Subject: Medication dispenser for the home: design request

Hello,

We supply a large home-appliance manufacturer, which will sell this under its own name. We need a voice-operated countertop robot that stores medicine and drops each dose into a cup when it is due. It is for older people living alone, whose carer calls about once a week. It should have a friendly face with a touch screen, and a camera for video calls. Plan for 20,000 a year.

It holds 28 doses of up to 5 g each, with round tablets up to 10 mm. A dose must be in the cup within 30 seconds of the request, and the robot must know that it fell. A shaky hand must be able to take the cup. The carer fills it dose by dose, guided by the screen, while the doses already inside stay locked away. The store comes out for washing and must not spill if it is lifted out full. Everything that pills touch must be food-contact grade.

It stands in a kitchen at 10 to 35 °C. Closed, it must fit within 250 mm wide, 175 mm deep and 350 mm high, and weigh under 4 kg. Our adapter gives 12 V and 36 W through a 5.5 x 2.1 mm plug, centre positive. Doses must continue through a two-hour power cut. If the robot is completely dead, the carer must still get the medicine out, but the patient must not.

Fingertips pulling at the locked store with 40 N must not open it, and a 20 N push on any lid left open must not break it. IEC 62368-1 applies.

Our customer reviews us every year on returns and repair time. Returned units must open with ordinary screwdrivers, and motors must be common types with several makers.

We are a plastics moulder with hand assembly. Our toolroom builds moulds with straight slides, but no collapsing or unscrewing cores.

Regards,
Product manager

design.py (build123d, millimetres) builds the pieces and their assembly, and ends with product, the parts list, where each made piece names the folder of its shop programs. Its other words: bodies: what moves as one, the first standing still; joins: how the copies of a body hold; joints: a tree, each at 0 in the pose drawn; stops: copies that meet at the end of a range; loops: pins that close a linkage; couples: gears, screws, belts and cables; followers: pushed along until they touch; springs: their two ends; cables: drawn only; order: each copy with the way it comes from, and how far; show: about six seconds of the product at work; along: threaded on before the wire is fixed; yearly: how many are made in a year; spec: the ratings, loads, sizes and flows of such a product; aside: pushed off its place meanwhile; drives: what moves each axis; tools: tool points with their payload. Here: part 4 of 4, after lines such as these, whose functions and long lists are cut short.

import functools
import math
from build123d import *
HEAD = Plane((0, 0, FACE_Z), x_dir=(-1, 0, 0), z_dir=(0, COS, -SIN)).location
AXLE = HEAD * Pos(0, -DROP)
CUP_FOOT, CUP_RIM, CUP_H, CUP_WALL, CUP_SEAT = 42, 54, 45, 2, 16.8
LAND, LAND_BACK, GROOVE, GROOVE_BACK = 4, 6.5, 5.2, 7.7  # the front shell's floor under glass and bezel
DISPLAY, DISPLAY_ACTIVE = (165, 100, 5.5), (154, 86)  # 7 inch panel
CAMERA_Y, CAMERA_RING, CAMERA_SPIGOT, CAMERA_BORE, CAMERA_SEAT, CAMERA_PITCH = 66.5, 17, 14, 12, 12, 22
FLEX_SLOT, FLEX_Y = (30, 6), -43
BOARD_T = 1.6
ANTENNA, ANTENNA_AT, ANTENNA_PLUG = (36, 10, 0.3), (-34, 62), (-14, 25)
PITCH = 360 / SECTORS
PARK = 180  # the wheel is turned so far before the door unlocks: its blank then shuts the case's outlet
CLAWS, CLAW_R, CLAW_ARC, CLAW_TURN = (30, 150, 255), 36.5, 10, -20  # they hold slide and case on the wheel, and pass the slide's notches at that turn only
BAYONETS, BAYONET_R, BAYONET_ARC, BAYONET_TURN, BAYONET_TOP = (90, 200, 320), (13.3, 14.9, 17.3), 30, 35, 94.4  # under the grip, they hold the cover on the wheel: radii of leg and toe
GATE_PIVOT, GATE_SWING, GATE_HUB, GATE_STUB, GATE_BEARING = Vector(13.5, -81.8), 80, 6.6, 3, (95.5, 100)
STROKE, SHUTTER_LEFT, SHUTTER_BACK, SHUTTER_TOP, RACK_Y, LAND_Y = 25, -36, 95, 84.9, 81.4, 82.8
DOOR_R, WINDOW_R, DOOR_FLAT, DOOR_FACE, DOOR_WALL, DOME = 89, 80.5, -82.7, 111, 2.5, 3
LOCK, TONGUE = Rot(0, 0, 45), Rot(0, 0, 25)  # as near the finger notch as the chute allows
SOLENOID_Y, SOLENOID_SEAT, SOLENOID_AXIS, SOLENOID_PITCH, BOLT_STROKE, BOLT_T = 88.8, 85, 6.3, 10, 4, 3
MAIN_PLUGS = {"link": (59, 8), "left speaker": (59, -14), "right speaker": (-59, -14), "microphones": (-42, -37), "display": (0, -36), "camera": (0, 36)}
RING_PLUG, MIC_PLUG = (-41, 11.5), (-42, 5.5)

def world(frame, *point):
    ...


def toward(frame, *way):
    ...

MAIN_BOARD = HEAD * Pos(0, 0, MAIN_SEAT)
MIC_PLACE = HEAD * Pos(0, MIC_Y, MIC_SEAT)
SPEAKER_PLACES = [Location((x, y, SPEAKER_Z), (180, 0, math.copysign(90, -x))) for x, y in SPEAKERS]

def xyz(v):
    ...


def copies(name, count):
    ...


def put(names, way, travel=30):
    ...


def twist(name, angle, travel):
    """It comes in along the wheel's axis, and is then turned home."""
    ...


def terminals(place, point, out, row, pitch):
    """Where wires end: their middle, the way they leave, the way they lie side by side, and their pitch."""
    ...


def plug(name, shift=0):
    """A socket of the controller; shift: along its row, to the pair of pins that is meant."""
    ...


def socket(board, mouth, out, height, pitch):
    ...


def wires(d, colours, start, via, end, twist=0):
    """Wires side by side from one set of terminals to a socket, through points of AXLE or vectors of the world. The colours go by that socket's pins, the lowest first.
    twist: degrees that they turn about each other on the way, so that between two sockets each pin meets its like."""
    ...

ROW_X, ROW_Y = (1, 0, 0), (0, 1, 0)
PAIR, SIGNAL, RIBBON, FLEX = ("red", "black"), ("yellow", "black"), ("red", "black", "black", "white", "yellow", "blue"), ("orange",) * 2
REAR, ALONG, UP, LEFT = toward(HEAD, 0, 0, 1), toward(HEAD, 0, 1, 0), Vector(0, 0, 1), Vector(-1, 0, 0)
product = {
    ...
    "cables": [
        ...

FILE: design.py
        *wires(1.3, RIBBON, socket(MAIN_BOARD, MAIN_PLUGS["link"], (1, 0), 2.4, 2), [(77, 12, 18), (91, 12, 22), (92, 12, 35)], plug("link"), twist=180),
        *[wire for place, side, name in zip(SPEAKER_PLACES, (1, -1), ("left speaker", "right speaker")) for wire in wires(
            1.2, PAIR, terminals(place, (0, -17.7, -9.25), (0, -1, 0), ROW_X, 6), [Vector(-side * 22.5, 10.5, 112), (side * 29, -76, 23), (side * 46, -56, 18.5), (side * 66, -38, 19), (side * 69, -19, 20)],
            socket(MAIN_BOARD, MAIN_PLUGS[name], (side, 0), 2.4, 2))],
        *wires(0.8, RIBBON, socket(MIC_PLACE, MIC_PLUG, (0, 1), 2.2, 1), [(-42, -44.5, 16), (-42, -39, 17.5)], socket(MAIN_BOARD, MAIN_PLUGS["microphones"], (0, -1), 1.5, 1), twist=180),
        *wires(0.3, FLEX, terminals(HEAD, (0, FLEX_Y, LAND + DISPLAY[2] + 1), (0, 0, 1), ROW_X, 15), [], socket(MAIN_BOARD, MAIN_PLUGS["display"], (0, -1), 0.8, 15)),
        *wires(0.3, FLEX, terminals(HEAD, (0, CAMERA_Y - 9, CAMERA_SEAT + 1.8), (0, -1, 0.4), ROW_X, 15), [], socket(MAIN_BOARD, MAIN_PLUGS["camera"], (0, 1), 0.8, 15)),
        *wires(1.1, ["grey"], terminals(HEAD, (*ANTENNA_AT, LAND_BACK + ANTENNA[2]), (0, 0, 1), ROW_X, 1), [(-28, 54, 17), (-19, 42, 19.8)], terminals(MAIN_BOARD, (*ANTENNA_PLUG, BOARD_T + 1.8), ROW_Y, ROW_X, 1)),
    ],
    "order": [
        put("Front shell-1", UP), put(["Camera ring-1", "Light pipe-1"], -REAR), put(["Face glass-1", "Optical bond-1", "Display-1", "Face tape-1"], -REAR),
        put(["Antenna-1", "Camera-1"], REAR), put(copies("Camera screw", 2), REAR),
        {"group": "carrier", "steps": [put("Display carrier-1", REAR), put(copies("Standoff", 4), -REAR), put(copies("Display pad", 2), -REAR)]},
        put("@carrier", REAR), put(copies("Carrier screw", 4), REAR),
        {"group": "microphones", "steps": [put("Microphone board-1", REAR), put(copies("Microphone gasket", 4), -REAR)]},
        put("@microphones", REAR), put(copies("Microphone screw", 2), REAR),
        {"group": "computer", "steps": [put("Main board-1", REAR), put("Compute module-1", REAR), put("Thermal pad-1", REAR)]},
        put("@computer", REAR), put(copies("Spacer", 4), REAR), put("Heat spreader-1", REAR), put(copies("Main board screw", 4), REAR),
        {"group": "bay", "steps": [
            put("Arch liner-1", UP), put("Light ring-1", UP), put("Ring board-1", UP), put("Outlet funnel-1", UP, 60), put(copies("Funnel screw", 2), UP, 50),
            put(copies("Speaker", 2), UP), put(copies("Speaker screw", 4), UP), put(["Power socket-1", "Cup sensor-1"], -UP), put(["Reset switch-1", "Reset button-1"], -UP)]},
        put("@bay", REAR, 60),
        {"group": "mechanism", "steps": [
            put("Frame-1", REAR), put("Bush-1", -REAR), put("Bush-2", REAR, 60),
            put(["Stepper-1", "Stepper shaft-1"], -REAR), put(copies("Stepper screw", 2), -REAR), put("Wheel pinion-1", REAR, 60),
            *[put([f"{name}-1", f"{name} shaft-1"], -REAR) for name in ("Gate motor", "Gear motor")], put(copies("Gear motor screw", 4), REAR, 60),
            {"put": ["Pinion-1"], "path": [xyz(REAR * 6), xyz(ALONG * -4), xyz(REAR * 60)]},
            put("Gate-1", REAR, 70), {"put": ["Fill shutter-1"], "path": [xyz(ALONG * 2.5), xyz(REAR * 70)]}, put("Fill chute-1", ALONG), put(copies("Chute screw", 2), REAR, 60),
            put("Release screw-1", ALONG),
            *[put([f"End switch-{k}", f"End switch plunger-{k}"], -REAR, 60) for k in (1, 2, 3, 4)], put(copies("Switch screw", 4), -REAR),
            {"group": "spindle", "steps": [put("Axle-1", REAR), put("Drive gear-1", REAR, 60)]},
            put("@spindle", REAR, 90), put("Thrust washer-1", -REAR), put("Axle clip-1", LEFT * -1, 12),
            {"group": "controller", "steps": [put("Controller board-1", REAR), put(copies("Optical fork", 2), REAR)]},
            put("@controller", -REAR, 40), put(copies("Controller screw", 4), -REAR),
            put("Battery-1", -REAR, 40), {"group": "strap", "steps": [put("Battery strap-1", REAR), put("Battery pad-1", REAR)]}, put("@strap", -REAR), put(copies("Strap screw", 2), -REAR),
            {"group": "lock", "steps": [put(["Solenoid-1", "Solenoid plunger-1"], REAR), put("Door bolt-1", toward(AXLE * LOCK, 1, 0, 0)), put("Bolt pin-1", REAR)]},
            put("@lock", REAR), put(copies("Solenoid screw", 2), -REAR, 80),
            put("Kicker spring-1", REAR, 50), put("Door kicker-1", REAR, 40),
            {"group": "seat", "steps": [put("Door seat-1", REAR), put("Reed switch-1", -REAR)]},
            put("@seat", REAR), put(copies("Seat screw", 4), -REAR, 90)]},
        {"put": ["@mechanism"], "path": [xyz(REAR * 2.3), xyz(ALONG * 5), xyz(REAR * 1.5 + ALONG * 2), xyz(ALONG * 6), xyz(REAR * 120)]},
        put(copies("Frame screw", 4), REAR, 100),
        {"group": "cassette", "steps": [
            put("Wheel case-1", REAR), put("Inlet slide-1", -REAR, 40),
            {"group": "pockets", "steps": [put("Dose wheel-1", REAR), put("Wheel latch-1", REAR), put("Latch spring-1", REAR), put("Cover tab-1", REAR)]}, twist("@pockets", CLAW_TURN, 45),
            {"group": "cover", "steps": [put("Wheel cover-1", REAR), put("Number ring-1", -REAR), put("Hub grip-1", REAR)]}, twist("@cover", -BAYONET_TURN, 30)]},
        put("@cassette", REAR, 60),
        {"group": "door", "steps": [put("Rear door-1", REAR), put("Door window-1", REAR), put("Door magnet-1", -REAR)]},
        {"put": ["@door"], "from": xyz(REAR), "travel": 40, "aside": {name: xyz(toward(AXLE * LOCK, -BOLT_STROKE, 0, 0)) for name in ("Door bolt-1", "Bolt pin-1", "Solenoid plunger-1")}},
        *[put([f"Hinge insert-{k}", f"Hinge insert shaft-{k}"], way) for k, way in ((1, LEFT), (2, -LEFT))],
        put("Fill lid-1", ALONG), put("Left shell-1", LEFT, 120), put("Right shell-1", -LEFT, 120), put(copies("Shell screw", 4), -REAR), put("Bezel-1", -REAR),
        put(copies("Tie screw", 4), REAR),  # with the door swung open
        {"group": "base", "steps": [put("Base tray-1", UP), put(copies("Foot", 4), -UP)]},
        put("@base", -UP, 40), put(copies("Tray screw", 4), -UP, 40),
        {"put": ["Cup-1"], "path": [[0, 0, 3], [0, -110, 0]]},
        {"put": copies("Tablet", 2), "path": [[0, 0, CUP_H - 2], [0, -110, 0]]},
    ],
    "show": [
        {"light": True, "seconds": 0.3},
        {"move": {"lid": 100, "wheel": -PITCH}, "seconds": 0.8},
        {"move": {"shutter": STROKE}, "seconds": 1},
        {"move": {"shutter": 0, "lid": 0}, "seconds": 1},
        {"move": {"wheel": -PITCH - 180}, "seconds": 1},
        {"move": {"gate": GATE_SWING}, "seconds": 0.5},
        {"move": {"gate": 0}, "seconds": 0.4},
        {"move": {"wheel": -360 - PARK}, "seconds": 1},
        {"move": {"bolt": BOLT_STROKE}, "seconds": 0.1},
        {"move": {"door": 90}, "seconds": 0.8},
        {"move": {"door": 0}, "seconds": 0.7},
        {"move": {"bolt": 0}, "seconds": 0.2},
    ],
    "spec": {"size": [216, 157, 318], "grams": 3600, "volts": 12, "watts": 36,
             "loads": [{"on": "Rear door-1", "newtons": 40, "way": xyz(REAR), "at": xyz(world(AXLE, 0, DOOR_R - 1.5, DOOR_FACE - 1))}, {"joint": "lid", "newtons": 20}]},  # fingertips that pull at the locked door, or push the open lid further
}
